**Corded window cleaning robot: product brief**

**Who and why**
- Households with large or upper-floor framed windows that are unpleasant or unsafe to clean by hand.
- The robot wets and wipes the glass itself, steered from our infrared remote. No app, no map. Frameless panes are out of scope.

**Business**
- 50,000 a year.
- Factory cost up to US$45, without adapter, lead and remote.
- We mould plastic parts and assemble small appliances; motors and metal parts come from outside.
- Our moulds take three side movements at most. The assembly line has no space for wet glue to cure.

**Size and mass**
- At most 330 × 160 × 80 mm on the glass, and 1.25 kg.
- Works on panes from 400 mm square.

**On the glass**
- At rest on wet, upright glass, its grip along the pane is at least twice its weight.
- Wipes continuously with a damp cloth, and for short spells with a dry one.
- Carries at least 20 ml of water, and wets the glass whichever way up it hangs.
- Cloths come off for washing by hand, without tools.
- Damp air and water inside must stay away from the electronics.

**Safety**
- If the mains fail, it stays on wet glass for at least 15 minutes.
- The anchor for our 4 mm fall rope holds 785 N (80 kgf).

**Supply**
- 24 V, 80 W while cleaning, from our 4 A adapter.
- The lead ends in a 5.5 × 2.5 mm barrel plug with an M8 × 0.75 locking collar, 11 mm across and 20 mm long.

# The design

**How hard it must press on wet glass**

I expect about 1.1 kg, so 11 N of weight. Twice that is 22 N along the pane. With a friction of 0.3 on wet glass, the robot must press with 73 N. Magnets would need a partner on the far side, out of reach on an upper floor, so it holds by suction.

Within 330 × 160 mm I can place two round pads of 145 mm, with 5 mm between them: 295 mm in all. Each seals roughly midway between its ring's bore and its edge, on a 118 mm circle. Two such circles are 0.0219 m². I aim at 3.8 kPa, which gives 83 N, or 41.5 N a pad.

**Pads that walk as they wipe**

The obvious layout is two rubber tracks with a cloth between them. The tracks must drag the cloth uphill. With 83 N to share, a friction of 0.3 under the tracks and 0.45 under the cloth, the tracks need 65 N of it. Only 18 N is left to press the cloth.

Two turning pads put all 83 N on the cloth and need no wheels. To step, one pad spins, so it slides easily sideways. The other turns as fast as the body swings, and so stands still on the glass. Then they change roles. The price is round pads in square corners: (√2 − 1) × 72.5 leaves 30 mm unwiped along the diagonal.

Wiping takes 0.45 × 41.5 N × 0.057 m, plus an estimated 0.2 N m of seal drag: 1.26 N m a pad. A dry cloth at 0.63 takes 1.7 N m.

**One fan, in the waist**

A fan over each pad would avoid a shared duct. But the fan is 38 mm tall from impeller eye to motor top, and the pad drive below it ends 40.5 mm above the glass. With a 2 mm roof that passes 80 mm, before any clearance. One fan between the pads starts lower and saves a 100 g motor.

Its impeller is 64 mm across and turns at 30,000 rpm, so the rim runs at 100 m/s. Half of 1.2 × 100.5² is 6.06 kPa without losses; I estimate 3.9 kPa with them. The motor is a 36 × 22 mm brushless type with its own driver. Impeller and shroud are PA6-GF30 mouldings, welded by ultrasound and balanced on a rim of the back plate.

**1.5 N m under a low roof**

An upright motor is 43 mm long with its tags. On even a 15 mm gear stack it would fill the height. So each motor lies flat and drives a worm.

The cost aim decides the motor: a plain brushed 385 can, without encoder. A gyro reads the swing and so notices the frame, and the motor's current shows a jam. It gives 8 mN m rated. A one-start worm on 64 teeth, then 12 on 68, makes 363:1. At an estimated efficiency of 0.51 the pad gets 1.48 N m rated at 21 rpm, and 2.87 N m at the current limit.

At that limit the worm wheel sees 33 N, about 30 MPa in its 5 mm wide teeth, which acetal carries: it yields near 65. The spur teeth see 2.87 / 0.0204 = 141 N, well over 100 MPa. Acetal would strip there, so pinion and output gear are pressed from steel powder and hardened. The worm is turned brass, the shaft turned 303 stainless steel in two sintered bushes.

One drive is the other turned half a turn about the fan, so both sides share every tool.

**The pad and its washable cloth**

The ABS suction disc is moulded round a sintered stainless driver, which sits on the shaft's 6 mm square. The cloth wraps a PP ring that snaps over the disc with six hooks. Sixty pointed teeth in the ring let the disc's six ribs find their way in at any angle. Eighteen spikes in each of two circles drive the cloth.

A foam ring with a slippery face closes the gap between disc and body. It is squeezed from 5 to 3.5 mm.

**Damp air and water**

Air passes the cloth, the disc's openings, the duct and the fan, and leaves through slots in the sides of the middle drum. It is damp, so a chimney on the fan mount leads it past the boards and the battery. The fan motor stands in this stream and its can has vents, so a bare driver would sit in damp air. I therefore buy the motor with its built-in driver potted by the maker. Before release the fan must be run in damp air, and how warm the driver gets has to be measured.

The tank holds about 27 ml (80 × 17 × 20 mm). Felt on its floor feeds a wick, and the wick a piezo mesh disc, so no pump is needed. The two ABS halves are welded, as wet glue is ruled out. Foam that has to be stuck down is self-adhesive for the same reason.

**Housing and fall rope**

The lower body carries everything and is moulded in PC-ABS. Top shell, cap and duct cover are ABS; gear cases and fan mount are PA6-GF30 for stiffness. The top shell uses all three permitted side movements: one for the vents on each side and one for the socket.

The rope loops round a hardened 4 × 20 mm pin across a 12.2 mm slot. Its ends rest 16.1 mm apart, middle to middle, so a central pull of 785 N bends it with 785 × 16.1 / 4 / 6.28 = 500 MPa, which hardened steel carries: at 50 HRC it yields well above 1,000. Each end bears on 3.9 × 4 mm of plastic at 25 MPa, about half of PC-ABS's yield.

**Staying up without mains**

Four lithium cells, 14.8 V and 800 mAh, hold 11.8 Wh. On battery the pads stop and the fan slows to 24,000 rpm. Pressure falls with the square, to 2.5 kPa and 54 N, which holds 16 N on wet glass. At an estimated 28 W that lasts about 25 minutes.

**Wires, assembly and service**

The main board lies over one pad and the battery over the other. Leads cross the chimney in notches, and the motors' leads leave the duct through slit silicone seals. No wire crosses a turning joint. The main board's plugs differ, except the two for the pad motors; the right-hand lead is too short for the left header.

The drives go into the lower body first, then duct cover, tank, fan, board and battery. The top shell is built up separately. Its two leads have loops, so it can lie beside the body while they are plugged in. Seven screws from below close it, and the discs and cloths follow. Service runs the other way.

**Check against the brief**

- Size: met, 295 × 145 × 69 mm against 330 × 160 × 80; under 305 mm long with the lead's collar.
- Mass: met on estimate. I design to 1.05 kg; the parts add up to about 1.11 kg of the 1.25 allowed.
- 400 mm panes: the body fits; wiping such a pane to its edges is to be tested. The unwiped corners stay open until the buyer has been asked.
- Grip at rest: 25 N against 22 N by calculation; the fan's pressure is to be tested. During a step the standing pad alone holds 12.5 N against 11 N on wet glass. With the body level, the weight also twists that pad with 11 × 0.075 = 0.8 N m, and it grips only 0.3 × 41.5 × 0.057 = 0.7 N m. It can then slip, so stepping on very wet glass is the main weakness and the first thing to try. The control program therefore spins the free pad the way the weight would swing the body: the glass's drag on it then takes 0.7 of the 0.8 N m off the standing pad. It also keeps the body within 30° of level, where the weight still twists with 0.7 N m; upright that drag has no twist to counter and would itself make the standing pad slip. The body swings at 3° a second at most. The free pad then moves sideways at 8 mm/s against 125 mm/s of spin, which drags with 12.5 × 8 / (2 × 125) = 0.4 N on top of the 11 N. A swing of 30° so takes 10 s, which costs cleaning time. Whether it walks without slipping within these limits is to be found on soaked glass. If not, the cloth must grip wet glass better.
- Damp cloth: the torque is enough by calculation, 1.26 of 1.48 N m; continuous wiping is to be tested. Dry cloth: 1.7 N m is above the rating and below the peak, so for short spells only.
- Water: met, about 27 ml against 20. Wetting in every attitude: to be tested.
- Cloth change: no tools; about 30 N on and 20 N off, to be tested.
- Damp kept from electronics: by potting at the fan motor's driver, by the chimney and seals elsewhere; all to be tested. The pad motors lie in the damp duct, so their bare tags must be coated, which isn't in the model yet.
- Mains failure: about 25 minutes against 15 by capacity, with a full, new pack; to be tested. Fifteen minutes take 28 / 4 = 7 Wh, so the control program must not start cleaning with less.
- Rope anchor: pin and seats are sized for 785 N. Whether the plastic outside the pin tears has still to be worked out; then the anchor is to be proof-pulled.
- Supply: 3.3 A, or 79 W, in cleaning by estimate. That is only 1 W under the limit, so it is to be measured. With a dry cloth the pads take about 2 × 0.45 A, which makes 83 W: missed. The charger must then pause, which saves 5.5 W. With all drives at their limits it draws 3.9 A for a moment, close to the adapter's 4 A. The socket takes the lead's plug and its M8 collar.
- Infrared remote: a receiver sits behind a window in the top; range to be tested.
- Three side movements, no wet glue: met.
- Cost: not costed; to be added up against US$45. Whether moulds and line reach 50,000 a year is also to be worked out. Brushed pad motors, no encoders, one fan and shared drive tools keep the cost down.

There are no edge sensors, so the robot must stay on framed panes. The worm's 5.7° lead is not sure to lock by itself; at rest the control program also holds both inputs of each pad motor's bridge high, which shorts the motor.

design.py (build123d, millimetres) builds the pieces and their assembly, and ends with product, the parts list, where each made piece names the folder of its shop programs. Its other words: bodies: what moves as one, the first standing still; joins: how the copies of a body hold; joints: a tree, each at 0 in the pose drawn; holds_by: the pair that keeps a setting, or hand, or load; stops: copies that meet at the end of a range; couples: gears, screws, belts and cables; followers: pushed along until they touch; cables: drawn only; order: each copy with the way it comes from, and how far; show: about six seconds of the product at work; bends: pressed aside as the other moves; yearly: how many are made in a year; spec: the ratings, loads, sizes and flows of such a product; drives: what moves each axis; tools: tool points with their payload. Part 1 of 3:

FILE: design.py
"""Twin-pad window cleaning robot with water spray. The glass is z = 0."""

import functools
import math

from build123d import *


# ---- Outside
PAD_X, PAD_R = 75, 72.5  # the pads' axes lie at -PAD_X and +PAD_X
LOBE_R, WAIST, FLANK_R = 68, 60.5, 310  # plan at the seam: lobes, half waist, hollow flanks
Z_BOTTOM, Z_SEAM, Z_DECK, Z_TOP, Z_CAP = 18, 32, 48.5, 65, 69
CONE_FOOT_R, CONE_TOP_R = 68.4, 52
DRUM_FOOT_R, DRUM_TOP_R, DRUM_BLEND = 42.6, 41.6, 2
TOP_ROUND, SHOULDER_ROUND, HORN_ROUND = 1.2, 0.8, 3
VENT_H, VENT_MIDDLE, VENT_START = 1.2, 7.6, 11.6  # slot height; half angle of the middle slots; angle where the outer ones begin
VENT_ROWS = [(51.6, 21), (55.1, 24), (58.6, 27), (62.1, 30)]  # height, angle where the outer slots end
CAP_R, CAP_TOP_R, CAP_RIM, BITE_R, BITE_TOP_R = 47.5, 44, 2, 11.5, 15
BUTTON_X, BUTTON_D = -52, 16.5
WINDOW_X, WINDOW_L, WINDOW_W = -78.5, 40, 19
LENS_X, LENS_PITCH, LENS_D = -95, 11, 5
HATCH_X0, HATCH_X1, HATCH_Y, HATCH_R = -26, 9, -45.6, 4  # where the tank shows through the top shell
TAB_X, TAB_W, TAB_OUT = 0, 15, 3.5  # the tank plug's pull tab
RECESS_X, RECESS_W, RECESS_Z = 130, 14, 39.5  # recess for the power plug
NOTCH_W, NOTCH_Z = 12, 26  # notch for the fall rope
WALL, SIDE_WALL, DRAFT = 2, 2.2, 1
Z_FLOOR, Z_CEILING = Z_BOTTOM + WALL, Z_TOP - WALL

# ---- Fastening
BIG, SMALL = 2.9, 2.2  # thread-forming screws
PILOT, CLEAR, BOSS = {BIG: 2.3, SMALL: 1.8}, {BIG: 3.3, SMALL: 2.6}, {BIG: 6.4, SMALL: 5.2}
HEADS = {BIG: (5.5, 2.4), SMALL: (4.2, 1.8), 2.5: (5, 2.1), 3: (5.6, 2.4)}  # pan heads: diameter, height
THIN, LIP_H = 1.8, 1.7  # wall of the inner mouldings; height of the lip at the seam
TOWER_D, Z_TOWER = 10, 37  # screw towers of the lower body
CAP_SCREW_R, Z_CUP, CAP_OPENING = 31, 59.5, 44

# ---- Pads
CLOTH_T, Z_HEM = 3, 13
RING_R, RING_BORE_R, Z_RING_RIM, Z_RING_RIB = PAD_R - CLOTH_T, 45.5, 6.5, 9
DISC_R, DISC_LAND_R, Z_DISC, SPOKES, SPOKE_T = 52, 43, 14, 6, 1.4
Z_SOLE, COLLAR_R, Z_DISC_RIM = CLOTH_T + WALL, DISC_R + 0.2 + WALL, 11
TONGUES, TONGUE_W, TONGUE_T, HOOK, HOOK_BACK, SLIT = 6, 8, 1.2, 0.8, 60, 1.2  # the ring's catches: on with 30 N, off by peeling the rim with 20
DOGS, DOG_W, DOG_L, Z_DOG, Z_DOG_RIDGE = 60, 2.6, 3, 6, 8.2  # pointed teeth round the ring's bore, between which the disc's ribs find their way at any angle
DRIVER_D, DRIVER_FLANGE_R, DRIVER_LOBE_R, DRIVER_LOBE_W, DRIVER_T, Z_DRIVER, Z_DRIVER_LOBES, DISC_HUB_R = 11.4, 7.2, 9.2, 3.2, 3, 8.3, 10.6, 10.9  # the steel hub in the disc
SPIKES, SPIKE_H, HEM_R, ELASTIC_D = 18, 0.8, COLLAR_R - 1.1, 1.5  # spikes drive the cloth, and its hem is 2 % under the collar
SEAL_R0, SEAL_R1, SEAL_T, SLIP_T = 34, 39, 5, 0.5  # the foam is squeezed from 5 to 3.5, and drags with 0.2 N m
PORT_R0, PORT_R1 = 23.5, 31.5  # air openings round the hubs
PORTS = [(12, 42), (46, 76), (80, 108), (132, 161), (165, 194)]

# ---- Pad drive, about its pad's axis
SPUR_M, PINION_TEETH, GEAR_TEETH, SHIFT, SPUR_BACKLASH = 0.6, 12, 68, 0.3, 0.06
WORM_M, WHEEL_TEETH, WORM_PITCH_R, WORM_BACKLASH, WHEEL_W = 0.5, 64, 2.5, 0.04, 5
RATIO = WHEEL_TEETH * GEAR_TEETH / PINION_TEETH
HELIX = math.degrees(math.asin(WORM_M / (2 * WORM_PITCH_R)))
WORM_LEAD = round(math.pi * WORM_M / math.cos(math.radians(HELIX)), 3)
WHEEL_R = WORM_M * WHEEL_TEETH / 2 / math.cos(math.radians(HELIX))
PIN_ANGLE, PIN_REACH = -49, SPUR_M * (PINION_TEETH + GEAR_TEETH) / 2
PIN_X, PIN_Y = PIN_REACH * math.cos(math.radians(PIN_ANGLE)), PIN_REACH * math.sin(math.radians(PIN_ANGLE))
WORM_Y, Z_WORM, MOTOR_X = PIN_Y - WHEEL_R - WORM_PITCH_R, 34.5, -3.5  # the worm's axis, and the motor's face
MOTOR_D, MOTOR_L, MOTOR_TAG, MOTOR_TAG_R = 27.7, 37.8, 5, 9  # 385 can motor
MOTOR_SHAFT, MOTOR_SHAFT_L, MOTOR_BOSS, MOTOR_SCREW_R, MOTOR_WALL = 2.3, 12, 10, 8, 2.5
WORM_START, WORM_RELIEF, THREAD_START, THREAD_END, WORM_END = 7.5, 12.6, 15, 24, 34.3  # from the motor's face
WORM_R, WORM_HUB_R, WORM_NECK_R, WORM_COLLAR_R, WORM_COLLAR_L = WORM_PITCH_R + WORM_M, 2.3, 1.8, 2.1, 1
WORM_BEARING, INNER_RING_D, OUTER_RING_BORE = (3, 7, 3), 4.3, 4.6  # ball bearing 683: bore, outside, width; it takes the worm's thrust both ways
WORM_SHOULDER, WORM_JOURNAL, BEARING_SEAT, BEARING_CLEAR = 29.8, WORM_BEARING[0] + 0.005, WORM_BEARING[1] + 0.02, 5.4
WORM_CLIP_D, WORM_CLIP_OUT, WORM_CLIP_T, WORM_CLIP, BEARING_X = 1.9, 4.5, 0.5, WORM_SHOULDER + WORM_BEARING[2], MOTOR_X + WORM_SHOULDER  # DIN 6799
WORM_BORE, WORM_BORE_DEEP, WORM_DRILL, WORM_DRILL_DEEP = MOTOR_SHAFT - 0.02, 4.4, 2.1, 5  # the shaft's chamfer stops on the step
CASE_R, WHEEL_CASE_R, Z_CASE, Z_CASE_FLOOR, Z_CASE_RIM, Z_LID = 23.2, 19.2, 20.2, 22, 31, 40.5
EAR_T, POST_W, Z_POST, FORK_W, MOTOR_WALL_W = 3, 10, 39.2, 8, 24.4
SHAFT_D, SHAFT_SQUARE, SQUARE_PLAY, SHAFT_TOP_D, CLIP_D, CLIP_T = 7.96, 6, 0.08, 5.96, 6, 0.7
Z_SHAFT, Z_HUB, Z_CLIP, Z_GEAR_HUB, Z_SHOULDER, Z_SHAFT_END = 8.7, 15.2, 24.05, 26, 33.4, 40
TAP_DEEP, TAP_DRILL_DEEP, DISC_WASHER = 7, 9.5, (9, 3.2, 0.8)  # M3, and its ISO 7093 washer
LOWER_BUSH, UPPER_BUSH = (8, 12, 8, 16, 2), (6, 10, 6, 14, 2)  # bore, outside, length, flange, its thickness
PRESS, PIN_PRESS = 0.06, 0.02  # by which a moulded seat is smaller than its bush, or its pin
GEAR_W, Z_PINION, PINION_L, Z_PIN, PIN_D, PIN_L, Z_TOP_BUSH = 5, 25, 11, 21.2, 2, 18, 36.3  # the output shaft has 0.45 of end play
GEAR_HUB_R, GEAR_RIM_R, GEAR_WEB, GEAR_HOLE_D, Z_GEAR_TOP, PINION_BORE, WHEEL_HUB_R = 6.2, 17.3, 2, 6.6, Z_SHOULDER - 0.1, PIN_D + 0.12, 6.2

# ---- Duct and fan
DUCT_R, DUCT_NECK, BAY_X, BAY_Y = 35.5, 27, 20.5, -54.5  # the middle line of the duct's gasket
GASKET_W, GASKET_T, FLANGE_W, Z_DUCT_WALL, Z_FLANGE, Z_PAN = 3.1, 2, 2.8, 25.6, 27, 43
HUMP_R, HUMP_X0, HUMP_X1 = 14.7, 33, 76
WELL_R, INLET_D, Z_WELL = 34, 23.4, 29
IMPELLER_R, EYE_R, BLADES, BLADE_T, BLADE_SWEEP = 32, 10, 9, 1.2, 62
Z_EYE, Z_BLADE_ROOT, Z_BLADE_TIP, Z_BACK, SHROUD_T, BACK_T, Z_NOSE = 27.6, 31.2, 33, 36, 1.5, 1.5, 31
BLADE_GROOVE, BALANCE_R, BALANCE_W, BALANCE_H = 0.4, 26, 2, 1  # the blades stand in grooves of the shroud; the rotor is balanced on a rim of the back plate
WELD_RIDGE_W, WELD_RIDGE_H = 0.5, 0.3  # energy director of the ultrasonic welds
Z_MOUNT, MOUNT_SCREW_R, FAN_GASKET_T, FAN_GASKET_BORE, Z_FAN = 40.5, 42.5, 1.5, 26, 43.3
CHIMNEY_R, CHIMNEY_T, Z_CHIMNEY, OUTLET_ANGLE, Z_OUTLET = 38.2, 1.7, Z_CEILING - 0.3, 33, 50.3  # the chimney leads the damp exhaust to the vents, past board and battery
SILL_R, SILL_T = 40.2, 1.5  # under each outlet a sill reaches out to the drum
LEAD_NOTCHES, LEAD_NOTCH_W, Z_LEAD_NOTCH, Z_FINGER = (40, 140, 220, 320), 10, 49.5, 53  # leads cross it in notches, which fingers of the top shell close
FAN_D, FAN_L, FAN_BOSS, FAN_SCREW_R, FAN_PAD_D = 36, 22, 10, 9.5, 5
FAN_SHAFT, FAN_SEAT, FAN_FLAT, FAN_SHAFT_L, WASHER_T = 4, 3, 1.1, 17.5, 0.5  # the shaft steps down to a seat with a flat, which ends in M3

# ---- Tank
TANK_X0, TANK_X1, TANK_Y, Z_TANK, Z_TANK_SEAM, Z_TANK_TOP, TANK_WALL = -74, 10.5, -38.8, 22.8, 32.1, 46.3, 2.2
FILL, FILL_D, VENT_D, TETHER, TETHER_D, BORDER = (1, -51.5), 6.4, 0.5, (-20, -52), 3.6, 1.6
TETHER_HEAD_D, TETHER_HEAD_T, TONGUE_H, SEAM_LIP, SEAM_PLAY = 5.6, 1.5, 1, 0.9, 0.2
MIST, MIST_D, MIST_T, MIST_GASKET_T, WICK_D = (-12, -48), 16, 0.8, 1.5, 8
FELT_T, FELT_POSTS = 1.5, [(-62, -51), (-37, -50)]
TANK_SCREWS = [(TANK_X0 - 4, -52), (TANK_X1 + 3.8, -52)]

# ---- Electrics
BOARD_T, Z_MAIN, Z_PANEL = 1.6, 47.5, 55.4
MAIN_OUTLINE = [(-110, -37), (-46, -37), (-46, 25), (-79.5, 25), (-79.5, 35), (-110, 35), (-124, 21), (-124, -23)]
MAIN_SCREWS = [(-52, -15), (-60, 19), (-88, -24), (-106, 20)]
PANEL_OUTLINE = [(-100, -23), (-67, -23), (-67, -13), (-41.5, -13), (-41.5, 13), (-67, 13), (-67, 23), (-100, 23), (-110, 13), (-110, -13)]
PANEL_SCREWS = [(-63, -9.3), (-63, 9.3), (-96, -19.3), (-96, 19.3)]
SERIES = {"XH": (2.5, 4.9, 5.8, 7, 9.3, 1.0), "PH": (2, 3.9, 4.5, 6, 7.8, 0.8)}  # JST: pitch, ends, depth, height, height with plug, hole
HEADERS = {  # series, poles, x, y, angle; only the pad motors' plugs are alike, and the right one's lead is too short for the left header
    "power": ("XH", 4, -50.5, -29, 90),
    "battery": ("XH", 3, -50.5, 19, 90),
    "fan": ("XH", 5, -88.5, 30.5, 0),
    "right": ("PH", 2, -61, -33.5, 0),
    "left": ("PH", 2, -101, 30.5, 0),
    "mist": ("XH", 2, -70.5, -33.3, 0),
    "panel": ("PH", 8, -98, -33, 0),
}
PANEL_HEADER_X, SWITCH_H, SWITCH_TRAVEL, BUTTON_PLAY, BUTTON_FLANGE_T = -102.5, 5, 0.25, 0.4, 1.2
SENSOR, SENSOR_H, SENSOR_PORT, BUZZER = (-101, -11), 3.3, 3, (-113.5, -16)
GROMMET_D, GROMMET_L, GROMMET_X, GROMMET_Y, LEAD_D, LEAD_PITCH = 5, 9, 27.4, -41, 1.2, 2.6  # the slot lets a motor's plug through
BATTERY_X, BATTERY_Y, BATTERY_L, BATTERY_W, BATTERY_H, Z_BATTERY, CUSHION_T = 77, 5.5, 58, 52, 15, 44.5, 5
Z_SOCKET, SOCKET_NECK, SOCKET_FLATS, SOCKET_OUT, SOCKET_NUT_D = 48, 8, 7.2, 8, 11  # an M8 neck with two flats; the lead's locking collar, 11 x 20, stands 10 out of the recess
ROPE_PIN_X, Z_ROPE_PIN, ROPE_PIN_D, ROPE_PIN_L, ROPE_SLOT_X, Z_ROPE_ROOF = 134.5, 22.5, 4, 20, 127.5, 30  # 4.5 is free round the pin for the rope


# ---- Helpers
SUB, CUT_TO = Mode.SUBTRACT, Mode.INTERSECT
UP, DOWN = (Align.CENTER, Align.CENTER, Align.MIN), (Align.CENTER, Align.CENTER, Align.MAX)


def belt(wheels, grow=0.0):
    """The outline that runs anticlockwise round circles (x, y, r), grown by an offset; a negative r is a hollow curve."""
    wheels = [(Vector(x, y), r + grow) for x, y, r in wheels]
    runs = []
    for (a, ra), (b, rb) in zip(wheels, wheels[1:] + wheels[:1]):
        way = (b - a).normalized()
        out = way.rotate(Axis.Z, -math.degrees(math.acos(max(-1, min(1, (ra - rb) / (b - a).length)))))
        runs.append((a + out * ra, b + out * rb, out.rotate(Axis.Z, 90)))
    edges = []
    for (start, end, heading), following in zip(runs, runs[1:] + runs[:1]):
        edges += [Edge.make_line(start, end), Edge.make_tangent_arc(end, heading, following[0])]
    return Face(Wire(edges))


def box_plan(x0, x1, y0, y1, r):
    return [(x0 + r, y0 + r, r), (x1 - r, y0 + r, r), (x1 - r, y1 - r, r), (x0 + r, y1 - r, r)]


def body_plan(grow=0.0):
    """Two lobes and the hollow flanks between them."""
    reach = LOBE_R + FLANK_R
    lean = math.asin(PAD_X / reach)
    x, y = PAD_X - (LOBE_R + grow) * math.sin(lean), (LOBE_R + grow) * math.cos(lean)
    waist, end = reach * math.cos(lean) - FLANK_R + grow, PAD_X + LOBE_R + grow
    points = [(-x, -y), (0, -waist), (x, -y), (end, 0), (x, y), (0, waist), (-x, y), (-end, 0), (-x, -y)]
    return Face(Wire([Edge.make_three_point_arc(*points[k : k + 3]) for k in (0, 2, 4, 6)]))


def prism(face, z0, z1, draft=DRAFT, mode=Mode.ADD):
    """Extrudes an outline from z0 to z1; it narrows on the way by the draft."""
    face = face.faces()[0].moved(Location((0, 0, z0)))
    face = face if face.normal_at().Z * (z1 - z0) > 0 else -face
    return extrude(face, abs(z1 - z0), taper=draft, mode=mode)


def posts(places, d, z0, z1, draft=DRAFT, mode=Mode.ADD):
    """Round bosses or holes of diameter d at z0, which narrow toward z1."""
    high = abs(z1 - z0)
    with Locations(*[Location((x, y, z0), (0 if z1 > z0 else 180, 0, 0)) for x, y in places]):
        if draft:
            return Cone(d / 2, d / 2 - high * math.tan(math.radians(draft)), high, align=UP, mode=mode)
        return Cylinder(d / 2, high, align=UP, mode=mode)


def slab(x0, x1, y0, y1, z0, z1, draft=DRAFT, mode=Mode.ADD):
    return prism(Face(Wire.make_polygon([(x0, y0), (x1, y0), (x1, y1), (x0, y1)])), z0, z1, draft, mode)


def turned(points, x=0.0, y=0.0, mode=Mode.ADD):
    """Revolves a section of (r, z) or (r, z, corner radius) about the upright through x, y."""
    face = Face(Wire.make_polygon([(x + p[0], y, p[1]) for p in points]))
    for r, z, radius in (p for p in points if len(p) == 3):
        face = face.fillet_2d(radius, [face.vertices().sort_by_distance((x + r, y, z))[0]])
    return revolve(face, Axis((x, y, 0), (0, 0, 1)), mode=mode)


def polar(r, *angles, about=(0, 0)):
    return [(about[0] + r * math.cos(math.radians(a)), about[1] + r * math.sin(math.radians(a))) for a in angles]


def both_ends(places):
    """Places at the +x end, and the same turned half a turn about the fan."""
    return [*places, *[(-x, -y) for x, y in places]]


def lean(height, draft=DRAFT):
    return height * math.tan(math.radians(draft))


# ---- Skin
@functools.cache
def top_skin(depth=0.0):
    """The top shell's outer body, or the body that lies a depth under its surface."""
    slope = (CONE_FOOT_R - CONE_TOP_R) / (Z_TOP - Z_DECK)
    cone_r = lambda z: CONE_FOOT_R - slope * (z - Z_DECK) - depth * math.hypot(1, slope)
    drum_r = lambda z: DRUM_FOOT_R + (DRUM_TOP_R - DRUM_FOOT_R) * (z - Z_DECK) / (Z_TOP - Z_DECK) - depth
    deck, top = Z_DECK - depth, Z_TOP - depth
    with BuildPart() as skin:
        slab(-2 * PAD_X, 2 * PAD_X, -PAD_X, PAD_X, Z_SEAM, deck, 0)
        for x, r in ((-PAD_X, cone_r), (PAD_X, cone_r), (0, drum_r)):
            turned([(0, deck - 1), (r(deck - 1), deck - 1), (r(Z_CAP), Z_CAP), (0, Z_CAP)], x)
        round_drum = lambda p: p.Z < top and abs(p.Y) > 1 and abs(math.hypot(p.X, p.Y) - drum_r(p.Z)) < 0.1
        fillet([edge for edge in skin.edges() if round_drum(edge @ 0.5)], DRUM_BLEND + depth)  # the drum blends into deck and cones
        prism(body_plan(-depth * SIDE_WALL / WALL), Z_SEAM, top, mode=CUT_TO)
        fillet(skin.faces().sort_by(Axis.Z)[-1].edges(), TOP_ROUND)
        if not depth:
            sides = skin.faces().filter_by(lambda face: face.bounding_box().min.Z < Z_SEAM + 1)
            fillet(sides.edges().filter_by_position(Axis.Z, Z_DECK - 1, Z_TOP), SHOULDER_ROUND)
    return skin.part


def sectors(r0, r1, spans, about=(0, 0)):
    """Openings between two radii, each from one angle to another."""
    faces = []
    for a, b in spans:
        inner, outer = polar(r0, b, (a + b) / 2, a, about=about), polar(r1, a, (a + b) / 2, b, about=about)
        face = Face(Wire([Edge.make_three_point_arc(*outer), Edge.make_line(outer[2], inner[0]), Edge.make_three_point_arc(*inner), Edge.make_line(inner[2], outer[0])]))
        faces.append(face.fillet_2d(1.5, face.vertices()))
    return faces


def lug(at, toward, r):
    """The plan of an ear that runs from a screw into the wall at another point."""
    return belt([(*at, r), (*toward, r)])


def ring(r0, r1, z0, z1, x=0.0, y=0.0, draft=DRAFT, mode=Mode.ADD):
    """A round rib between two radii at z0, which thins toward z1."""
    thin = lean(abs(z1 - z0), draft)
    return turned([(r0, z0), (r1, z0), (r1 - thin, z1), (r0 + thin, z1)], x, y, mode)


def spokes(count, r0, r1, thick, z0, z1, start=0.0, mode=Mode.ADD):
    """Radial ribs."""
    for k in range(count):
        prism(radial(start + 360 * k / count, r0, r1, thick), z0, z1, 0.7, mode)


def gabled(count, r0, r1, section, mode=Mode.ADD):
    """Radial ribs of a section (across, z)."""
    face = Face(Wire.make_polygon([(r0, y, z) for y, z in section]))
    for k in range(count):
        add(Solid.extrude(face, (r1 - r0, 0, 0)).rotate(Axis.Z, 360 * k / count), mode=mode)


def radial(angle, r0, r1, wide):
    """The plan of a bar that points outward at an angle."""
    return Face(Wire.make_polygon([(r0, -wide / 2), (r1, -wide / 2), (r1, wide / 2), (r0, wide / 2)])).rotate(Axis.Z, angle)


def flatted(d, across):
    """A round with two flats."""
    with BuildSketch() as section:
        Circle(d / 2)
        Rectangle(d + 1, across, mode=CUT_TO)
    return section.sketch


def squared(d, across):
    """A square whose corners are cut by a round."""
    with BuildSketch() as section:
        Circle(d / 2)
        Rectangle(across, across, mode=CUT_TO)
    return section.sketch


def teeth(module, count, shift=0.0, backlash=0.0, helix=0.0, root_r=0.0):
    """The section of an involute gear of 20 degrees, with a tooth on +x."""
    stretch = 1 / math.cos(math.radians(helix))
    pressure = math.atan(math.tan(math.radians(20)) * stretch)
    pitch = module * count * stretch / 2
    base, tip, root = pitch * math.cos(pressure), pitch + module * (1 + shift), pitch - module * (1.25 - shift)
    involute = lambda angle: math.tan(angle) - angle
    half = lambda r: math.degrees((math.pi / 2 + 2 * shift * math.tan(math.radians(20)) - backlash / module) / count + involute(pressure) - involute(math.acos(min(1, base / r))))
    foot, step, edges = max(base, root), 360 / count, []
    for k in range(count):
        rise, fall = ([polar(r, k * step + side * half(r))[0] for r in (foot, (foot + tip) / 2, tip)][::-side] for side in (-1, 1))
        floor = polar(root, k * step - half(foot), k * step + half(foot), (k + 1) * step - half(foot))
        edges += [Edge.make_three_point_arc(*rise), Edge.make_line(rise[2], fall[0]), Edge.make_three_point_arc(*fall), Edge.make_line(floor[1], floor[2])]
        if base > root:
            edges += [Edge.make_line(floor[0], rise[0]), Edge.make_line(fall[2], floor[1])]
    face = Face(Wire(edges))
    return face.fillet_2d(root_r, [v for v in face.vertices() if math.hypot(v.X, v.Y) < root + 0.01]) if root_r else face


# ---- Places worked out from the sizes
RIGHT = (PAD_X, 0)
SHELL_SCREWS = [*both_ends(polar(58, -26, 30, 75, about=RIGHT)), (8, 51)]
CAP_SCREWS = polar(CAP_SCREW_R, 0, 120, 240)
LENSES = [(LENS_X, k * LENS_PITCH) for k in (-1, 0, 1)]
GEAR_HOLES = polar((GEAR_HUB_R + GEAR_RIM_R) / 2, *range(0, 360, 45))
CASE_EARS = polar(27.5, 4, 120, 205)
LID_LUGS = [*zip(polar(CASE_R + 2.8, 65, 163), polar(CASE_R - 3, 65, 163)), ((23, -48.1), (22, -42))]
COVER_EARS = [((38, 33.5), (38, 25)), *zip(polar(DUCT_R + 6.5, 70, about=RIGHT), polar(DUCT_R - 2, 70, about=RIGHT)), ((121, -12), (113, -14)), ((PAD_X, BAY_Y - 6.5), (PAD_X, BAY_Y + 2)), ((BAY_X - 6.5, -43), (BAY_X + 2, -43))]
COVER_SCREWS = both_ends([at for at, _ in COVER_EARS])
MOUNT_SCREWS = both_ends(polar(MOUNT_SCREW_R, -20, 20))
FAN_SCREWS = polar(FAN_SCREW_R, 0, 120, 240)
GROMMETS = both_ends([(GROMMET_X, GROMMET_Y)])
GROMMET = [(0, side * (GROMMET_L - GROMMET_D) / 2, GROMMET_D / 2) for side in (-1, 1)]
SOUND_HOLES = [at for r, angles in ((46, range(182, 207, 6)), (51, range(185, 204, 6)), (56, (188, 194))) for at in polar(r, *angles, about=(-PAD_X, 0))]  # under the buzzer
DUCT_HALF = [(BAY_X - 4, -DUCT_NECK - 4, -4), (BAY_X + 6, BAY_Y + 6, 6), (PAD_X + 19, BAY_Y + 24, 24), (PAD_X, 0, DUCT_R), (43, DUCT_NECK + 8, -8)]
DUCT = [*DUCT_HALF, *[(-x, -y, r) for x, y, r in DUCT_HALF]]
WORM_BAY = [(0.2, -12, 3), (0.2, WORM_Y - 10, 3), (30.3, WORM_Y - 3.2, 4.5), (PIN_X, PIN_Y, WHEEL_CASE_R)]
BEARING_POST = box_plan(BEARING_X + 0.1, BEARING_X + WORM_BEARING[2] + 1.5, WORM_Y - POST_W / 2, WORM_Y + POST_W / 2, 1)
TANK = [(TANK_X0 + 5, -60.1, 5), (0, -WAIST - FLANK_R, -FLANK_R - 2.7), (TANK_X1 - 4, -53.7, 4), (TANK_X1 - 4, TANK_Y - 4, 4), (TANK_X0 + 4, TANK_Y - 4, 4)]
WINDOW = [(WINDOW_X, side * (WINDOW_L - WINDOW_W) / 2, WINDOW_W / 2) for side in (-1, 1)]
HATCH = box_plan(HATCH_X0, HATCH_X1, -PAD_R, HATCH_Y, HATCH_R)


# ---- Housing
def vent_slots(side):
    """The slots on one side of the drum, as a sketch that faces outward."""
    across = lambda angle: DRUM_FOOT_R * math.sin(math.radians(angle))
    with BuildSketch(Plane((0, side * (DRUM_TOP_R - 9), 0), (-side, 0, 0), (0, side, 0))) as slots:
        for z, end in VENT_ROWS:
            for a, b in ((-end, -VENT_START), (-VENT_MIDDLE, VENT_MIDDLE), (VENT_START, end)):
                with Locations(((across(a) + across(b)) / 2, z)):
                    SlotOverall(across(b) - across(a), VENT_H)
    return slots.sketch


def plug_recess(grow=0.0, mode=SUB):
    wide = RECESS_W / 2 + grow + lean(Z_CAP - RECESS_Z)
    return prism(belt(box_plan(RECESS_X + RECESS_W / 2 - wide, 2 * PAD_X + 10, -wide, wide, 1 + grow)), Z_CAP, RECESS_Z - grow, mode=mode)


def hatch(mode=SUB):
    return prism(belt(HATCH, 0.2), Z_SEAM - 1, Z_DECK + 0.3, 0.7, mode)


def socket_hole(long=6, mode=SUB):
    return extrude(Plane((RECESS_X - WALL - 1, 0, Z_SOCKET), (0, 0, 1), (1, 0, 0)) * flatted(SOCKET_NECK + 0.3, SOCKET_FLATS + 0.3), long, mode=mode)


@functools.cache
def make_top_shell():
    with BuildPart() as room:
        add(top_skin(WALL))
        plug_recess(WALL)
        posts(SHELL_SCREWS, BOSS[BIG] + 0.4, Z_TOP, Z_TOWER, mode=SUB)
        posts(CAP_SCREWS, BOSS[SMALL] + 4.8, Z_TOP, Z_CUP - WALL, mode=SUB)
        posts(PANEL_SCREWS, BOSS[SMALL], Z_TOP, Z_PANEL + BOARD_T, mode=SUB)
    with BuildPart() as shell:
        add(top_skin())
        plug_recess()
        add(room.part, mode=SUB)
        prism(body_plan(-1.05), Z_SEAM, Z_SEAM + LIP_H + 0.3, mode=SUB)  # rebate for the lower body's lip
        hatch()
        for side in (-1, 1):
            extrude(vent_slots(side), 11, mode=SUB)
            y = side * (NOTCH_W / 2 + 1.5)
            slab(ROPE_PIN_X - 1.5, ROPE_PIN_X + 1.5, y - 1.3, y + 1.3, Z_ROPE_ROOF + 0.2, Z_ROPE_PIN + ROPE_PIN_D / 2 + 0.3, 0.7)  # holds the rope pin down
        slab(ROPE_PIN_X - 1.7, ROPE_PIN_X + 1.7, -NOTCH_W / 2 - 3, NOTCH_W / 2 + 3, RECESS_Z - 1, Z_ROPE_ROOF + 0.2, 0.7)  # shuts the slot by which the pin went in
        posts([(0, 0)], CAP_OPENING, Z_TOP, Z_CEILING, 0, SUB)
        posts([(BUTTON_X, 0)], BUTTON_D + 0.5, Z_TOP, Z_CEILING, 0, SUB)
        posts(LENSES, LENS_D + 0.2, Z_TOP, Z_CEILING, 0, SUB)
        prism(belt(WINDOW, 0.15), Z_TOP, Z_CEILING, 0, SUB)
        posts(CAP_SCREWS, BOSS[SMALL] + 0.8, Z_TOP, Z_CUP, mode=SUB)
        posts(CAP_SCREWS, CLEAR[SMALL], Z_CUP, Z_CUP - WALL, 0, SUB)
        posts(SHELL_SCREWS, PILOT[BIG], Z_TOWER, Z_DECK - WALL, 0, SUB)
        posts(SHELL_SCREWS[:-1], PILOT[BIG], Z_DECK - WALL, Z_TOWER + 16, mode=SUB)  # cores out the tall bosses
        posts(PANEL_SCREWS, PILOT[SMALL], Z_PANEL + BOARD_T, Z_CEILING + 0.4, 0, SUB)
        socket_hole()
        for angle in LEAD_NOTCHES:
            prism(radial(angle, CHIMNEY_R - CHIMNEY_T, CHIMNEY_R - 0.3, LEAD_NOTCH_W - 0.2), Z_CEILING + 0.5, Z_FINGER, 0.7)
        for angle in (middle + side * (OUTLET_ANGLE + 1.5) for middle in (90, 270) for side in (-1, 1)):  # ribs close the gap between chimney and drum
            prism(radial(angle, CHIMNEY_R + 0.15, DRUM_TOP_R - 0.6, 1.3), Z_CEILING + 0.5, Z_FINGER, 0.7)
    return shell.part


def rope_notch(mode=SUB):
    """The notch in the rim, and behind it the pocket whose roof leads the rope round its pin."""
    slab(ROPE_SLOT_X, 2 * PAD_X, -NOTCH_W / 2 - 0.1, NOTCH_W / 2 + 0.1, Z_BOTTOM, NOTCH_Z, mode=mode)
    slab(ROPE_SLOT_X, PAD_X + LOBE_R - 2.7, -NOTCH_W / 2 - 0.1, NOTCH_W / 2 + 0.1, Z_BOTTOM, Z_ROPE_ROOF, mode=mode)


@functools.cache
def make_lower_body():
    with BuildPart() as duct_wall:
        prism(belt(DUCT, THIN / 2), Z_BOTTOM + 1, Z_DUCT_WALL)
        prism(belt(DUCT, -THIN / 2 + lean(Z_DUCT_WALL - Z_BOTTOM - 1)), Z_DUCT_WALL, Z_BOTTOM + 1, mode=SUB)
    with BuildPart() as room:
        prism(body_plan(-SIDE_WALL + lean(LIP_H)), Z_SEAM + LIP_H, Z_FLOOR)
        fillet(room.faces().sort_by(Axis.Z)[0].edges(), 0.6)
        slab(ROPE_SLOT_X - WALL, 2 * PAD_X, -NOTCH_W / 2 - WALL, NOTCH_W / 2 + WALL, Z_FLOOR - 1, Z_SEAM, mode=SUB)  # shaft for the rope
        slab(ROPE_PIN_X - 4, 2 * PAD_X, -ROPE_PIN_L / 2 - WALL, ROPE_PIN_L / 2 + WALL, Z_FLOOR - 1, Z_SEAM, mode=SUB)
    with BuildPart() as tray:
        prism(body_plan(), Z_SEAM, Z_BOTTOM)
        fillet(tray.faces().sort_by(Axis.Z)[0].edges(), 1.5)
        prism(body_plan(-1.2), Z_SEAM, Z_SEAM + LIP_H)
        add(room.part, mode=SUB)
        slab(HATCH_X0 - 0.2, HATCH_X1 + 0.2, -PAD_R, HATCH_Y, Z_SEAM + 3, Z_SEAM, mode=SUB)  # no lip at the tank
        rope_notch()
        slab(ROPE_PIN_X - 2.25, ROPE_PIN_X + 2.25, -ROPE_PIN_L / 2 - 0.5, ROPE_PIN_L / 2 + 0.5, Z_SEAM, Z_ROPE_PIN - ROPE_PIN_D / 2, 0.7, SUB)
        add(duct_wall.part)
        posts(SHELL_SCREWS, TOWER_D + 0.3, Z_BOTTOM + 1, Z_TOWER)
        posts(SHELL_SCREWS, TOWER_D - 3.1, Z_BOTTOM, Z_TOWER - WALL, mode=SUB)
        posts(SHELL_SCREWS, CLEAR[BIG], Z_TOWER, Z_TOWER - WALL, 0, SUB)
        case_screws = both_ends([(PAD_X + x, y) for x, y in CASE_EARS])
        for places, screw, top in ((COVER_SCREWS, BIG, Z_FLANGE), (case_screws, BIG, Z_CASE_RIM - EAR_T), (TANK_SCREWS, SMALL, Z_TANK_SEAM - EAR_T)):
            posts(places, BOSS[screw], Z_BOTTOM + 1, top)
            posts(places, PILOT[screw], top, Z_FLOOR - 0.4, 0, SUB)
        posts(polar(MIST_D / 2 + 1.9, 45, 135, 225, 315, about=MIST), 2.4, Z_BOTTOM + 1, Z_TANK - 0.3)  # centre the mist disc
        posts([MIST], WICK_D + 2, Z_BOTTOM, Z_FLOOR, 15, SUB)
        posts(SOUND_HOLES, 2.5, Z_BOTTOM, Z_FLOOR, 0, SUB)
        for x, turn in ((PAD_X, 0), (-PAD_X, 180)):
            ring(SEAL_R0 - 1.6, SEAL_R0 - 0.3, Z_BOTTOM, Z_BOTTOM - WALL, x)  # groove for the turning seal
            ring(SEAL_R1 + 0.3, SEAL_R1 + 1.6, Z_BOTTOM, Z_BOTTOM - WALL, x)
            posts([(x, 0)], 16.4, Z_BOTTOM, Z_FLOOR, 0, SUB)
            for port in sectors(PORT_R0, PORT_R1, [(a + turn, b + turn) for a, b in PORTS], (x, 0)):
                prism(port, Z_BOTTOM, Z_FLOOR, 0, SUB)
    return tray.part


def make_fan_cap():
    def lid(depth):
        rim = Z_TOP + CAP_RIM - depth / 3
        with BuildPart() as body:
            turned([(0, Z_TOP), (CAP_R - depth, Z_TOP), (CAP_R - depth - 0.05, rim if not depth else rim - 0.4), (CAP_TOP_R - depth / 4, Z_CAP - depth), (0, Z_CAP - depth)])
            turned([(0, Z_TOP - 1), (BITE_R + depth, Z_TOP - 1), (BITE_R + depth + 0.1, rim if not depth else rim - 0.4), (BITE_TOP_R + depth / 4, Z_CAP - depth), (BITE_TOP_R + 1, Z_CAP + 1), (0, Z_CAP + 1)], BUTTON_X, mode=SUB)
        return body.part

    with BuildPart() as horns:  # the two beside the button are rounded
        posts([(0, 0)], 2 * CAP_R + 0.2, Z_TOP, Z_CAP)
        posts([(BUTTON_X, 0)], 2 * BITE_R - 0.1, Z_CAP, Z_TOP, mode=SUB)
        fillet([edge for edge in horns.edges() if edge.bounding_box().size.Z > 1 and abs(edge.center().Y) > 1], HORN_ROUND)
    with BuildPart() as cap:
        add(lid(0))
        add(horns.part, mode=CUT_TO)
        add(lid(WALL), mode=SUB)
        ring(CAP_OPENING / 2 + 2, CAP_OPENING / 2 + 3.2, Z_CAP - 1, Z_TOP)  # stiffening rib
        posts(CAP_SCREWS, BOSS[SMALL] + 0.3, Z_CAP - 1, Z_CUP)
        posts(CAP_SCREWS, PILOT[SMALL], Z_CUP, Z_CAP - WALL, 0, SUB)
    return cap.part


def make_power_button():
    r, top, foot, flange = BUTTON_D / 2, Z_TOP + 0.5, Z_PANEL + BOARD_T + SWITCH_H + BUTTON_PLAY, Z_CEILING - BUTTON_FLANGE_T
    with BuildPart() as button:
        turned([(0, foot), (1.5, foot), (1.55, top - 1.6), (r - 1.5, top - 1.6), (r - 1.4, flange), (r + 1.5, flange), (r + 1.48, Z_CEILING), (r, Z_CEILING), (r - 0.05, top, 0.6), (0, top)])
    return button.part


BUTTON_SPRING = (BUTTON_D + 3, BUTTON_D - 2.5, 6)  # a foam ring, squeezed by a fifth, holds the button up and off its switch


def make_button_spring():
    return flat_ring(*BUTTON_SPRING)


def make_window():
    foot = Z_PANEL + BOARD_T
    with BuildPart() as window:
        prism(belt(WINDOW, 1.4), foot, Z_CEILING)  # the skirt stands on the panel board
        prism(belt(WINDOW), Z_CEILING, Z_TOP)
        chamfer(window.faces().sort_by(Axis.Z)[-1].edges(), 0.3)
        prism(belt(WINDOW, -0.1), foot, Z_CEILING - 1.5, mode=SUB)
        prism(belt(WINDOW, -1.6), foot, Z_TOP - 1.6, mode=SUB)
    return window.part


def make_lens():
    r, foot = LENS_D / 2, Z_PANEL + BOARD_T
    with BuildPart() as lens:
        turned([(0, Z_CEILING - 1.3), (r - 0.3, Z_CEILING - 1.3), (r - 0.2, foot), (r + 1.1, foot), (r + 1, Z_CEILING), (r, Z_CEILING), (r - 0.04, Z_TOP + 0.3, 0.8), (0, Z_TOP + 0.3)])
    return lens.part


# ---- Duct and fan
def hump(turn, grow, mode):
    """The vault over one drive motor; its ends and feet lean for draft."""
    r, z0 = HUMP_R + grow, Z_PAN - 4
    with BuildPart() as vault:
        with Locations(((HUMP_X0 + HUMP_X1) / 2, WORM_Y, Z_WORM)):
            Cylinder(r, 60, rotation=(0, 90, 0))
        slab(HUMP_X0 - grow, HUMP_X1 + grow, WORM_Y - 20, WORM_Y + 20, z0, Z_TOP, 1.5, CUT_TO)
    return add(vault.part.rotate(Axis.Z, turn), mode=mode)


@functools.cache
def make_duct_cover():
    groove, z_lip = GASKET_W / 2 + 0.15, Z_DUCT_WALL - 1.1
    with BuildPart() as room:
        prism(belt(DUCT, -FLANGE_W), z_lip, Z_PAN - THIN, 0.7)
        posts([(0, 0)], 2 * (WELL_R + WALL) + 0.3, Z_PAN + 1, Z_FLANGE + 0.5, 0.7, SUB)
        posts(MOUNT_SCREWS, BOSS[BIG] - 0.4, Z_PAN, Z_PAN - 8.5, mode=SUB)
    with BuildPart() as cover:
        prism(belt(DUCT, FLANGE_W + 0.05), Z_FLANGE, Z_FLANGE + WALL)
        prism(belt(DUCT, FLANGE_W + 0.05), Z_FLANGE, z_lip)
        prism(belt(DUCT, groove), z_lip, Z_FLANGE, mode=SUB)
        prism(belt(DUCT, -groove), Z_FLANGE, z_lip)
        prism(belt(DUCT, THIN - FLANGE_W), Z_FLANGE, Z_PAN, 0.7)
        posts([(0, 0)], 2 * (WELL_R + WALL) + 0.6, Z_FLANGE, Z_PAN, 0.7)
        for turn in (0, 180):
            hump(turn, THIN, Mode.ADD)
            for at, toward in COVER_EARS:
                prism(lug(at, toward, BOSS[BIG] / 2).rotate(Axis.Z, turn), Z_FLANGE, Z_FLANGE + EAR_T)
        add(room.part, mode=SUB)
        for turn in (0, 180):
            hump(turn, 0, SUB)
        posts([(0, 0)], 2 * WELL_R + 0.3, Z_PAN, Z_WELL, 0.7, SUB)
        posts([(0, 0)], INLET_D, Z_WELL, Z_FLANGE, 0, SUB)
        posts(COVER_SCREWS, CLEAR[BIG], Z_FLANGE, Z_FLANGE + EAR_T, 0, SUB)
        posts(MOUNT_SCREWS, PILOT[BIG], Z_PAN, Z_PAN - 7.2, 0, SUB)
        posts([SENSOR], GROMMET_D, Z_PAN, Z_PAN - THIN - 0.1, 0, SUB)
        for x, y in GROMMETS:
            prism(belt(GROMMET).moved(Pos(x, y)), Z_PAN, Z_PAN - THIN - 0.1, 0, SUB)
        posts(MAIN_SCREWS, BOSS[SMALL], Z_PAN - 0.5, Z_MAIN)
        posts(MAIN_SCREWS, PILOT[SMALL], Z_MAIN, Z_PAN - 0.9, 0, SUB)
        x0, x1, y0, y1 = (middle + side * (size / 2 + 0.2) for middle, size in ((BATTERY_X, BATTERY_L), (BATTERY_Y, BATTERY_W)) for side in (-1, 1))
        for k in (-1, 0, 1):  # a grid of ribs carries the battery, and four fences hold it
            slab(PAD_X + 14 * k - 0.6, PAD_X + 14 * k + 0.6, y0 + 2, y1 - 5, Z_PAN - 0.5, Z_BATTERY)
            slab(x0 + 4, x1 - 5, 3 + 14 * k - 0.6, 3 + 14 * k + 0.6, Z_PAN - 0.5, Z_BATTERY)
        for fence in ((x0 - 1.4, x0, -8, 8), (x1, x1 + 1.4, -14, 4), (PAD_X - 6, PAD_X + 6, y1, y1 + 1.4), (PAD_X + 7, PAD_X + 25, y0 - 1.4, y0)):
            slab(*fence, Z_PAN - 0.5, Z_BATTERY + 7, 0.7)
    return cover.part


def make_duct_gasket():
    with BuildPart() as gasket:
        prism(belt(DUCT, GASKET_W / 2), 0, GASKET_T, 0)
        prism(belt(DUCT, -GASKET_W / 2), 0, GASKET_T, 0, SUB)
    return gasket.part


def make_lead_seal(slit=True):
    """It grips a motor's two leads and fills their slot, so that the duct draws no air there"""
    with BuildPart() as seal:
        prism(belt(GROMMET, 0.35), 0, -THIN, 0)  # squeezed by an eighth
        prism(belt(GROMMET, 1.1), 0, 1, 0)
        prism(belt(GROMMET, 0.8), -THIN, -THIN - 1, 30)
        posts(polar(LEAD_PITCH / 2, 90, 270), LEAD_D - 0.15, 1, -THIN - 1, 0, SUB)
        for angle in (90, 270) if slit else ():  # each lead slips in by a knife cut, which the squeeze shuts
            prism(radial(angle, LEAD_PITCH / 2, GROMMET_L, 0.05), 1, -THIN - 1, 0, SUB)
    return seal.part


def make_sensor_seal():
    bore, neck = SENSOR_PORT / 2 - 0.15, GROMMET_D / 2 + 0.15  # squeezed by a quarter between port and hole
    with BuildPart() as seal:
        turned([(bore, 0.6), (bore + 0.4, 1), (neck + 0.85, 1), (neck + 0.85, 0), (neck, 0), (neck, -THIN), (neck + 0.5, -THIN), (neck, -THIN - 1), (bore, -THIN - 1)])
    return seal.part


def shroud_face(under=0.0):
    """The shroud's inner face, or a line under it, as (r, z) from the eye to the rim."""
    return [(EYE_R + 1, Z_BLADE_ROOT - under), (IMPELLER_R, Z_BLADE_TIP - under)]


def blades(thick, under, z0=Z_BACK + 0.5, mode=Mode.ADD):
    """The curved blades, from z0 down to a depth under the shroud's face."""
    with BuildSketch(mode=Mode.PRIVATE) as blade:
        with BuildLine() as camber:
            ThreePointArc(*polar(EYE_R + 2.5, 0), *polar((EYE_R + IMPELLER_R) / 2 + 1, 0.58 * BLADE_SWEEP), *polar(IMPELLER_R - 1.4, BLADE_SWEEP))
        SlotArc(camber.wire(), thick)
    with BuildPart() as wheel:
        for k in range(BLADES):
            prism(blade.sketch.rotate(Axis.Z, 360 * k / BLADES), z0, Z_BLADE_ROOT - 1, 0.7)
        turned([(EYE_R + 1, Z_EYE), *shroud_face(under), (IMPELLER_R, Z_EYE)], mode=SUB)
    return add(wheel.part, mode=mode)


def make_impeller():
    with BuildSketch() as seat:
        Circle((FAN_SEAT - PIN_PRESS) / 2)
        with Locations((FAN_FLAT, 0)):
            Rectangle(2, 4, align=(Align.MIN, Align.CENTER), mode=SUB)
    with BuildPart() as impeller:
        blades(BLADE_T + 0.1, BLADE_GROOVE)
        blades(WELD_RIDGE_W, BLADE_GROOVE + WELD_RIDGE_H, Z_BLADE_TIP)  # ridges as moulded; the weld melts them
        turned([(0, Z_NOSE), (3.5, Z_NOSE), (3.6, Z_BACK, 1.5), (IMPELLER_R, Z_BACK), (IMPELLER_R - 0.03, Z_BACK + BACK_T), (0, Z_BACK + BACK_T)])
        ring(BALANCE_R, BALANCE_R + BALANCE_W, Z_BACK + BACK_T, Z_BACK + BACK_T + BALANCE_H, draft=5)
        prism(seat.sketch, Z_BACK + BACK_T, Z_NOSE, 0, SUB)
        posts([(0, 0)], FAN_SEAT + 0.6, Z_BACK + BACK_T, Z_BACK + BACK_T - 0.4, 45, SUB)
    return impeller.part


def make_impeller_shroud():
    with BuildPart() as shroud:
        turned([(EYE_R, Z_EYE), (EYE_R + 1.2, Z_EYE), (EYE_R + 1.25, Z_BLADE_ROOT - SHROUD_T), (IMPELLER_R - 0.03, Z_BLADE_TIP - SHROUD_T), *shroud_face()[::-1], (EYE_R + 0.05, Z_BLADE_ROOT - 1)])
        blades(BLADE_T + 0.16, BLADE_GROOVE, mode=SUB)  # the grooves centre the shroud within 0.03
    return shroud.part


def outlets():
    """The plans of the chimney's two openings toward the vents."""
    corners = lambda a, b: [*polar(FAN_D / 2, a), *polar(2 * CHIMNEY_R, a, b), *polar(FAN_D / 2, b)]
    return [Face(Wire.make_polygon(corners(angle - OUTLET_ANGLE, angle + OUTLET_ANGLE))) for angle in (90, 270)]


def sills():
    return sectors(CHIMNEY_R - 1.2, SILL_R, [(angle - OUTLET_ANGLE + 0.5, angle + OUTLET_ANGLE - 0.5) for angle in (90, 270)])


def make_fan_mount():
    floor, top, bore = Z_MOUNT + THIN, Z_PAN + EAR_T, CHIMNEY_R - CHIMNEY_T
    with BuildPart() as mount:
        posts([(0, 0)], 2 * WELL_R - 0.1, Z_PAN, Z_MOUNT)
        with Locations(Rot(0, 0, 90)):
            posts([(0, 0)], 2 * CHIMNEY_R, Z_PAN, Z_CHIMNEY, 0.7)
            posts([(0, 0)], 2 * (bore + lean(Z_CHIMNEY - Z_PAN - WALL, 0.7)), Z_CHIMNEY, Z_PAN + WALL, 0.7, SUB)
        for outlet in outlets():
            prism(outlet, Z_CHIMNEY, Z_OUTLET, mode=SUB)
        for sill in sills():
            prism(sill, Z_OUTLET - SILL_T, Z_OUTLET)
        for angle in LEAD_NOTCHES:
            prism(radial(angle, bore - 2, CHIMNEY_R + 2, LEAD_NOTCH_W + 0.5), Z_CHIMNEY, Z_LEAD_NOTCH, mode=SUB)
        for x, y in MOUNT_SCREWS:
            prism(lug((x, y), (0.94 * x, 0.94 * y), BOSS[BIG] / 2), Z_PAN, top)
        posts([(0, 0)], 2 * (WELL_R - THIN), top, floor, mode=SUB)
        ring(FAN_D / 2 + 0.3, FAN_D / 2 + 0.3 + THIN, floor, floor + 7)  # collar round the motor
        spokes(6, FAN_D / 2 + 1, WELL_R - 1, 1.4, floor - 0.5, Z_PAN + WALL - 0.4)
        for slot in sectors(FAN_D / 2 + 4.5, WELL_R - 2.5, [(a + 5, a + 55) for a in range(0, 360, 60)]):
            prism(slot, Z_MOUNT, floor, 0, SUB)
        posts(FAN_SCREWS, FAN_PAD_D, floor, Z_FAN)  # the screws clamp the motor on these pads, and not through its gasket
        posts([(0, 0)], FAN_BOSS + 0.2, Z_MOUNT, floor, 0, SUB)
        posts(FAN_SCREWS, 2.8, Z_MOUNT, Z_FAN, 0, SUB)
        posts(MOUNT_SCREWS, CLEAR[BIG], Z_PAN, top, 0, SUB)
    return mount.part


def flat_ring(outer, inner, thick):
    with BuildPart() as washer:
        Cylinder(outer / 2, thick, align=UP)
        Cylinder(inner / 2, thick, align=UP, mode=SUB)
    return washer.part


FAN_GASKET = (FAN_D - 1, FAN_GASKET_BORE, FAN_GASKET_T)  # a sponge ring, squeezed by a third, damps the motor's can
MIST_GASKET = (MIST_D + 1, WICK_D + 0.4, MIST_GASKET_T)
SEAL_FOAM, SEAL_FACE = (2 * SEAL_R1, 2 * SEAL_R0, SEAL_T), (2 * SEAL_R1, 2 * SEAL_R0, SLIP_T)


def make_fan_gasket():
    return flat_ring(*FAN_GASKET)


# ---- Pad drive
def gear_room(z0, z1, grow, mode):
    """The plan of case and lid, from the rim at z0 to z1."""
    posts([(0, 0)], 2 * (CASE_R + grow), z0, z1, mode=mode)
    prism(belt(WORM_BAY, grow), z0, z1, mode=mode)


def along_worm(x, d, long, y=0.0, mode=SUB):
    with Locations(Location((x, WORM_Y + y, Z_WORM), (0, 90, 0))):
        return Cylinder(d / 2, long, align=UP, mode=mode)


def motor_holes(mode):
    """For the motor's boss and screws, and the seat of the worm's bearing with its shoulder."""
    along_worm(MOTOR_X, MOTOR_BOSS + 0.1, MOTOR_WALL + 0.2, mode=mode)
    for side in (-1, 1):
        along_worm(MOTOR_X, 2.8, MOTOR_WALL + 0.2, side * MOTOR_SCREW_R, mode)
    along_worm(BEARING_X, BEARING_SEAT, WORM_BEARING[2], mode=mode)
    along_worm(BEARING_X + WORM_BEARING[2], BEARING_CLEAR, 1.7, mode=mode)
    with Locations(Location((BEARING_X, WORM_Y, Z_WORM), (0, 90, 0))):
        Cone(BEARING_SEAT / 2 + 0.4, BEARING_SEAT / 2, 0.6, align=UP, mode=mode)

@functools.cache
def make_gear_case():
    y0, y1 = WORM_Y - MOTOR_WALL_W / 2, WORM_Y + MOTOR_WALL_W / 2
    with BuildPart() as case:
        gear_room(Z_CASE_RIM, Z_CASE, 0, Mode.ADD)
        slab(MOTOR_X - 0.3, MOTOR_X + MOTOR_WALL, y0, y1 + 3, Z_CASE_RIM, Z_CASE)
        for x, y in CASE_EARS:
            prism(lug((x, y), (0.7 * x, 0.7 * y), BOSS[BIG] / 2), Z_CASE_RIM, Z_CASE_RIM - EAR_T)
        for at, toward in LID_LUGS:
            prism(lug(at, toward, BOSS[SMALL] / 2 + 0.1), Z_CASE_RIM, Z_CASE_RIM - 8.3)
        gear_room(Z_CASE_RIM, Z_CASE_FLOOR, -THIN, SUB)
        slab(MOTOR_X - 0.3, MOTOR_X + MOTOR_WALL, y0, y1, Z_CASE_RIM, Z_WORM + 7.3, 0.6)  # the wall that carries the motor
        slab(MOTOR_X - 1, MOTOR_X, y0 - 0.5, y1 + 0.5, Z_BOTTOM, Z_PAN, 0, SUB)
        slab(MOTOR_X - 8, MOTOR_X, y1, WORM_Y + MOTOR_D / 2 + 0.1, Z_CASE, Z_CASE_RIM, -DRAFT, SUB)  # room for the motor's can
        prism(belt(BEARING_POST, 0.1), Z_CASE_FLOOR - 0.5, Z_POST, 0.6)
        slab(BEARING_X + 0.4, BEARING_X + WORM_BEARING[2] + 1.2, WORM_Y - POST_W / 2 - 1.9, WORM_Y, Z_CASE_FLOOR - 0.5, Z_CASE_RIM - 0.6, 0.6)  # braces the post against the wall
        posts([(0, 0)], LOWER_BUSH[3], Z_CASE, Z_BOTTOM - WALL)  # pilots in the lower body
        posts([(0, 0)], LOWER_BUSH[1] - PRESS, Z_CASE_FLOOR, Z_BOTTOM - WALL, 0, SUB)
        posts([(0, 0)], LOWER_BUSH[1] + 0.8, Z_CASE_FLOOR, Z_CASE_FLOOR - 0.5, 45, SUB)
        posts([(PIN_X, PIN_Y)], 3 * PIN_D, Z_CASE_FLOOR - 0.5, Z_PINION - 0.2)
        posts([(PIN_X, PIN_Y)], PIN_D - PIN_PRESS, Z_PINION - 0.2, Z_PIN, 0, SUB)
        posts([(PIN_X, PIN_Y)], PIN_D + 0.5, Z_PINION - 0.2, Z_PINION - 0.5, 45, SUB)
        posts(CASE_EARS, CLEAR[BIG], Z_CASE_RIM, Z_CASE_RIM - EAR_T, 0, SUB)
        posts([at for at, _ in LID_LUGS], PILOT[SMALL], Z_CASE_RIM, Z_CASE_RIM - 7.1, 0, SUB)
        motor_holes(SUB)
    return case.part


def lid_body():
    with BuildPart() as body:
        gear_room(Z_CASE_RIM, Z_LID, 0, Mode.ADD)
        slab(MOTOR_X - 0.3, MOTOR_X + MOTOR_WALL, WORM_Y + MOTOR_WALL_W / 2, WORM_Y + MOTOR_WALL_W / 2 + 3, Z_CASE_RIM, Z_LID)
    return body.part


@functools.cache
def make_gear_lid():
    ceiling, wheel_top = Z_LID - THIN, Z_WORM + WHEEL_W / 2
    with BuildPart() as lid:
        add(lid_body())
        for at, toward in LID_LUGS:
            prism(lug(at, toward, BOSS[SMALL] / 2 + 0.1), Z_CASE_RIM, Z_CASE_RIM + EAR_T)
        gear_room(Z_CASE_RIM, ceiling, -THIN, SUB)
        posts([(PIN_X, PIN_Y)], 2 * (WHEEL_CASE_R - THIN) - 0.2, Z_CASE_RIM, ceiling, mode=SUB)
        slab(MOTOR_X - 5, MOTOR_X + MOTOR_WALL + 0.5, WORM_Y - 20, WORM_Y + MOTOR_WALL_W / 2 + 0.5, Z_CASE_RIM, Z_LID, 1, SUB)  # for the motor's wall
        slab(MOTOR_X - 8, MOTOR_X, WORM_Y, WORM_Y + MOTOR_D / 2 + 0.3, Z_CASE_RIM, Z_LID, -DRAFT, SUB)  # for its can
        prism(belt(BEARING_POST, 0.2), ceiling - 0.1, Z_POST + 0.2, mode=SUB)
        with BuildPart() as fork:  # it comes down over the worm's neck and holds the bearing against its shoulder
            slab(BEARING_X - 0.1 - THIN, BEARING_X - 0.1, WORM_Y - FORK_W / 2, WORM_Y + FORK_W / 2, Z_POST + 0.3, Z_WORM - 2, 0.6)
            along_worm(BEARING_X - 3, BEARING_CLEAR - 0.2, 3)
            slab(BEARING_X - 3, BEARING_X, WORM_Y - BEARING_CLEAR / 2, WORM_Y + BEARING_CLEAR / 2, Z_WORM - 2, Z_WORM, 2.8, SUB)
        posts([(0, 0)], UPPER_BUSH[3], ceiling + 0.5, Z_TOP_BUSH)
        posts([(0, 0)], UPPER_BUSH[1] - PRESS, Z_TOP_BUSH, Z_LID, 0, SUB)
        posts([(0, 0)], UPPER_BUSH[1] + 0.8, Z_TOP_BUSH, Z_TOP_BUSH + 0.5, 45, SUB)
        posts([(PIN_X, PIN_Y)], 3 * PIN_D, ceiling + 0.5, wheel_top + 0.3)
        posts([(PIN_X, PIN_Y)], PIN_D - PIN_PRESS, wheel_top + 0.3, Z_PIN + PIN_L + 0.35, 0, SUB)
        posts([(PIN_X, PIN_Y)], PIN_D + 0.5, wheel_top + 0.3, wheel_top + 0.6, 45, SUB)
        posts([at for at, _ in LID_LUGS], CLEAR[SMALL], Z_CASE_RIM, Z_CASE_RIM + EAR_T, 0, SUB)
    return lid.part


WORM_ROOT_R = WORM_PITCH_R - 1.25 * WORM_M
GROOVE_FLOOR = round(WORM_LEAD / 2 + WORM_BACKLASH - 2.5 * WORM_M * math.tan(math.radians(20)), 2)
GROOVE_START = THREAD_START - WORM_LEAD  # where the groove's middle passes +x


@functools.cache
def make_worm():
    """Single start, right hand, along z from the motor's face."""
    flank = (WORM_R + 0.1 - WORM_ROOT_R) * math.tan(math.radians(20))
    with BuildSketch(Plane.XZ) as groove:
        half = GROOVE_FLOOR / 2
        Polygon((WORM_ROOT_R, -half), (WORM_R + 0.1, -half - flank), (WORM_R + 0.1, half + flank), (WORM_ROOT_R, half), align=None)
    turn = sweep(groove.sketch, Edge.make_helix(WORM_LEAD, WORM_LEAD, WORM_PITCH_R), is_frenet=True)
    tip, collar, clip = WORM_JOURNAL / 2, WORM_SHOULDER - WORM_COLLAR_L, WORM_CLIP
    with BuildPart() as worm:
        turned([(0, WORM_START), (WORM_HUB_R - 0.3, WORM_START), (WORM_HUB_R, WORM_START + 0.3), (WORM_HUB_R, WORM_RELIEF), (WORM_NECK_R, WORM_RELIEF), (WORM_NECK_R, THREAD_START), (WORM_R, THREAD_START),
                (WORM_R, THREAD_END), (WORM_NECK_R, THREAD_END), (WORM_NECK_R, collar), (WORM_COLLAR_R, collar), (WORM_COLLAR_R, WORM_SHOULDER), (tip, WORM_SHOULDER),
                (tip, clip), (WORM_CLIP_D / 2, clip), (WORM_CLIP_D / 2, clip + WORM_CLIP_T + 0.05), (tip, clip + WORM_CLIP_T + 0.05), (tip, WORM_END - 0.3), (tip - 0.3, WORM_END), (0, WORM_END)])
        for k in range(math.ceil((THREAD_END - GROOVE_START) / WORM_LEAD) + 1):
            add(turn.moved(Location((0, 0, GROOVE_START + k * WORM_LEAD))), mode=SUB)
        bore, drill = WORM_BORE / 2, WORM_DRILL / 2
        hole = [(0, 0), (bore + 0.2, 0), (bore, 0.2), (bore, WORM_BORE_DEEP), (drill, WORM_BORE_DEEP), (drill, WORM_DRILL_DEEP), (0, WORM_DRILL_DEEP + 0.6 * drill)]
        turned([(r, WORM_START + deep) for r, deep in hole], mode=SUB)
    return worm.part


def pinion_section(under=0.0):
    return teeth(SPUR_M, PINION_TEETH, SHIFT - under / (2 * SPUR_M), SPUR_BACKLASH + under / 2, root_r=0.3 * SPUR_M)


def gear_section():
    return teeth(SPUR_M, GEAR_TEETH, -SHIFT, SPUR_BACKLASH, root_r=0.3 * SPUR_M)


def square_bore():
    return squared(SHAFT_D + 0.15, SHAFT_SQUARE + SQUARE_PLAY)


@functools.cache
def make_pinion():
    """Hardened and soaked in oil, it runs on the gear pin; the worm wheel is pressed onto its teeth."""
    with BuildPart() as pinion:
        prism(pinion_section(), Z_PINION, Z_PINION + PINION_L, 0)
        posts([(0, 0)], PINION_BORE, Z_PINION, Z_PINION + PINION_L, 0, SUB)
    return pinion.part
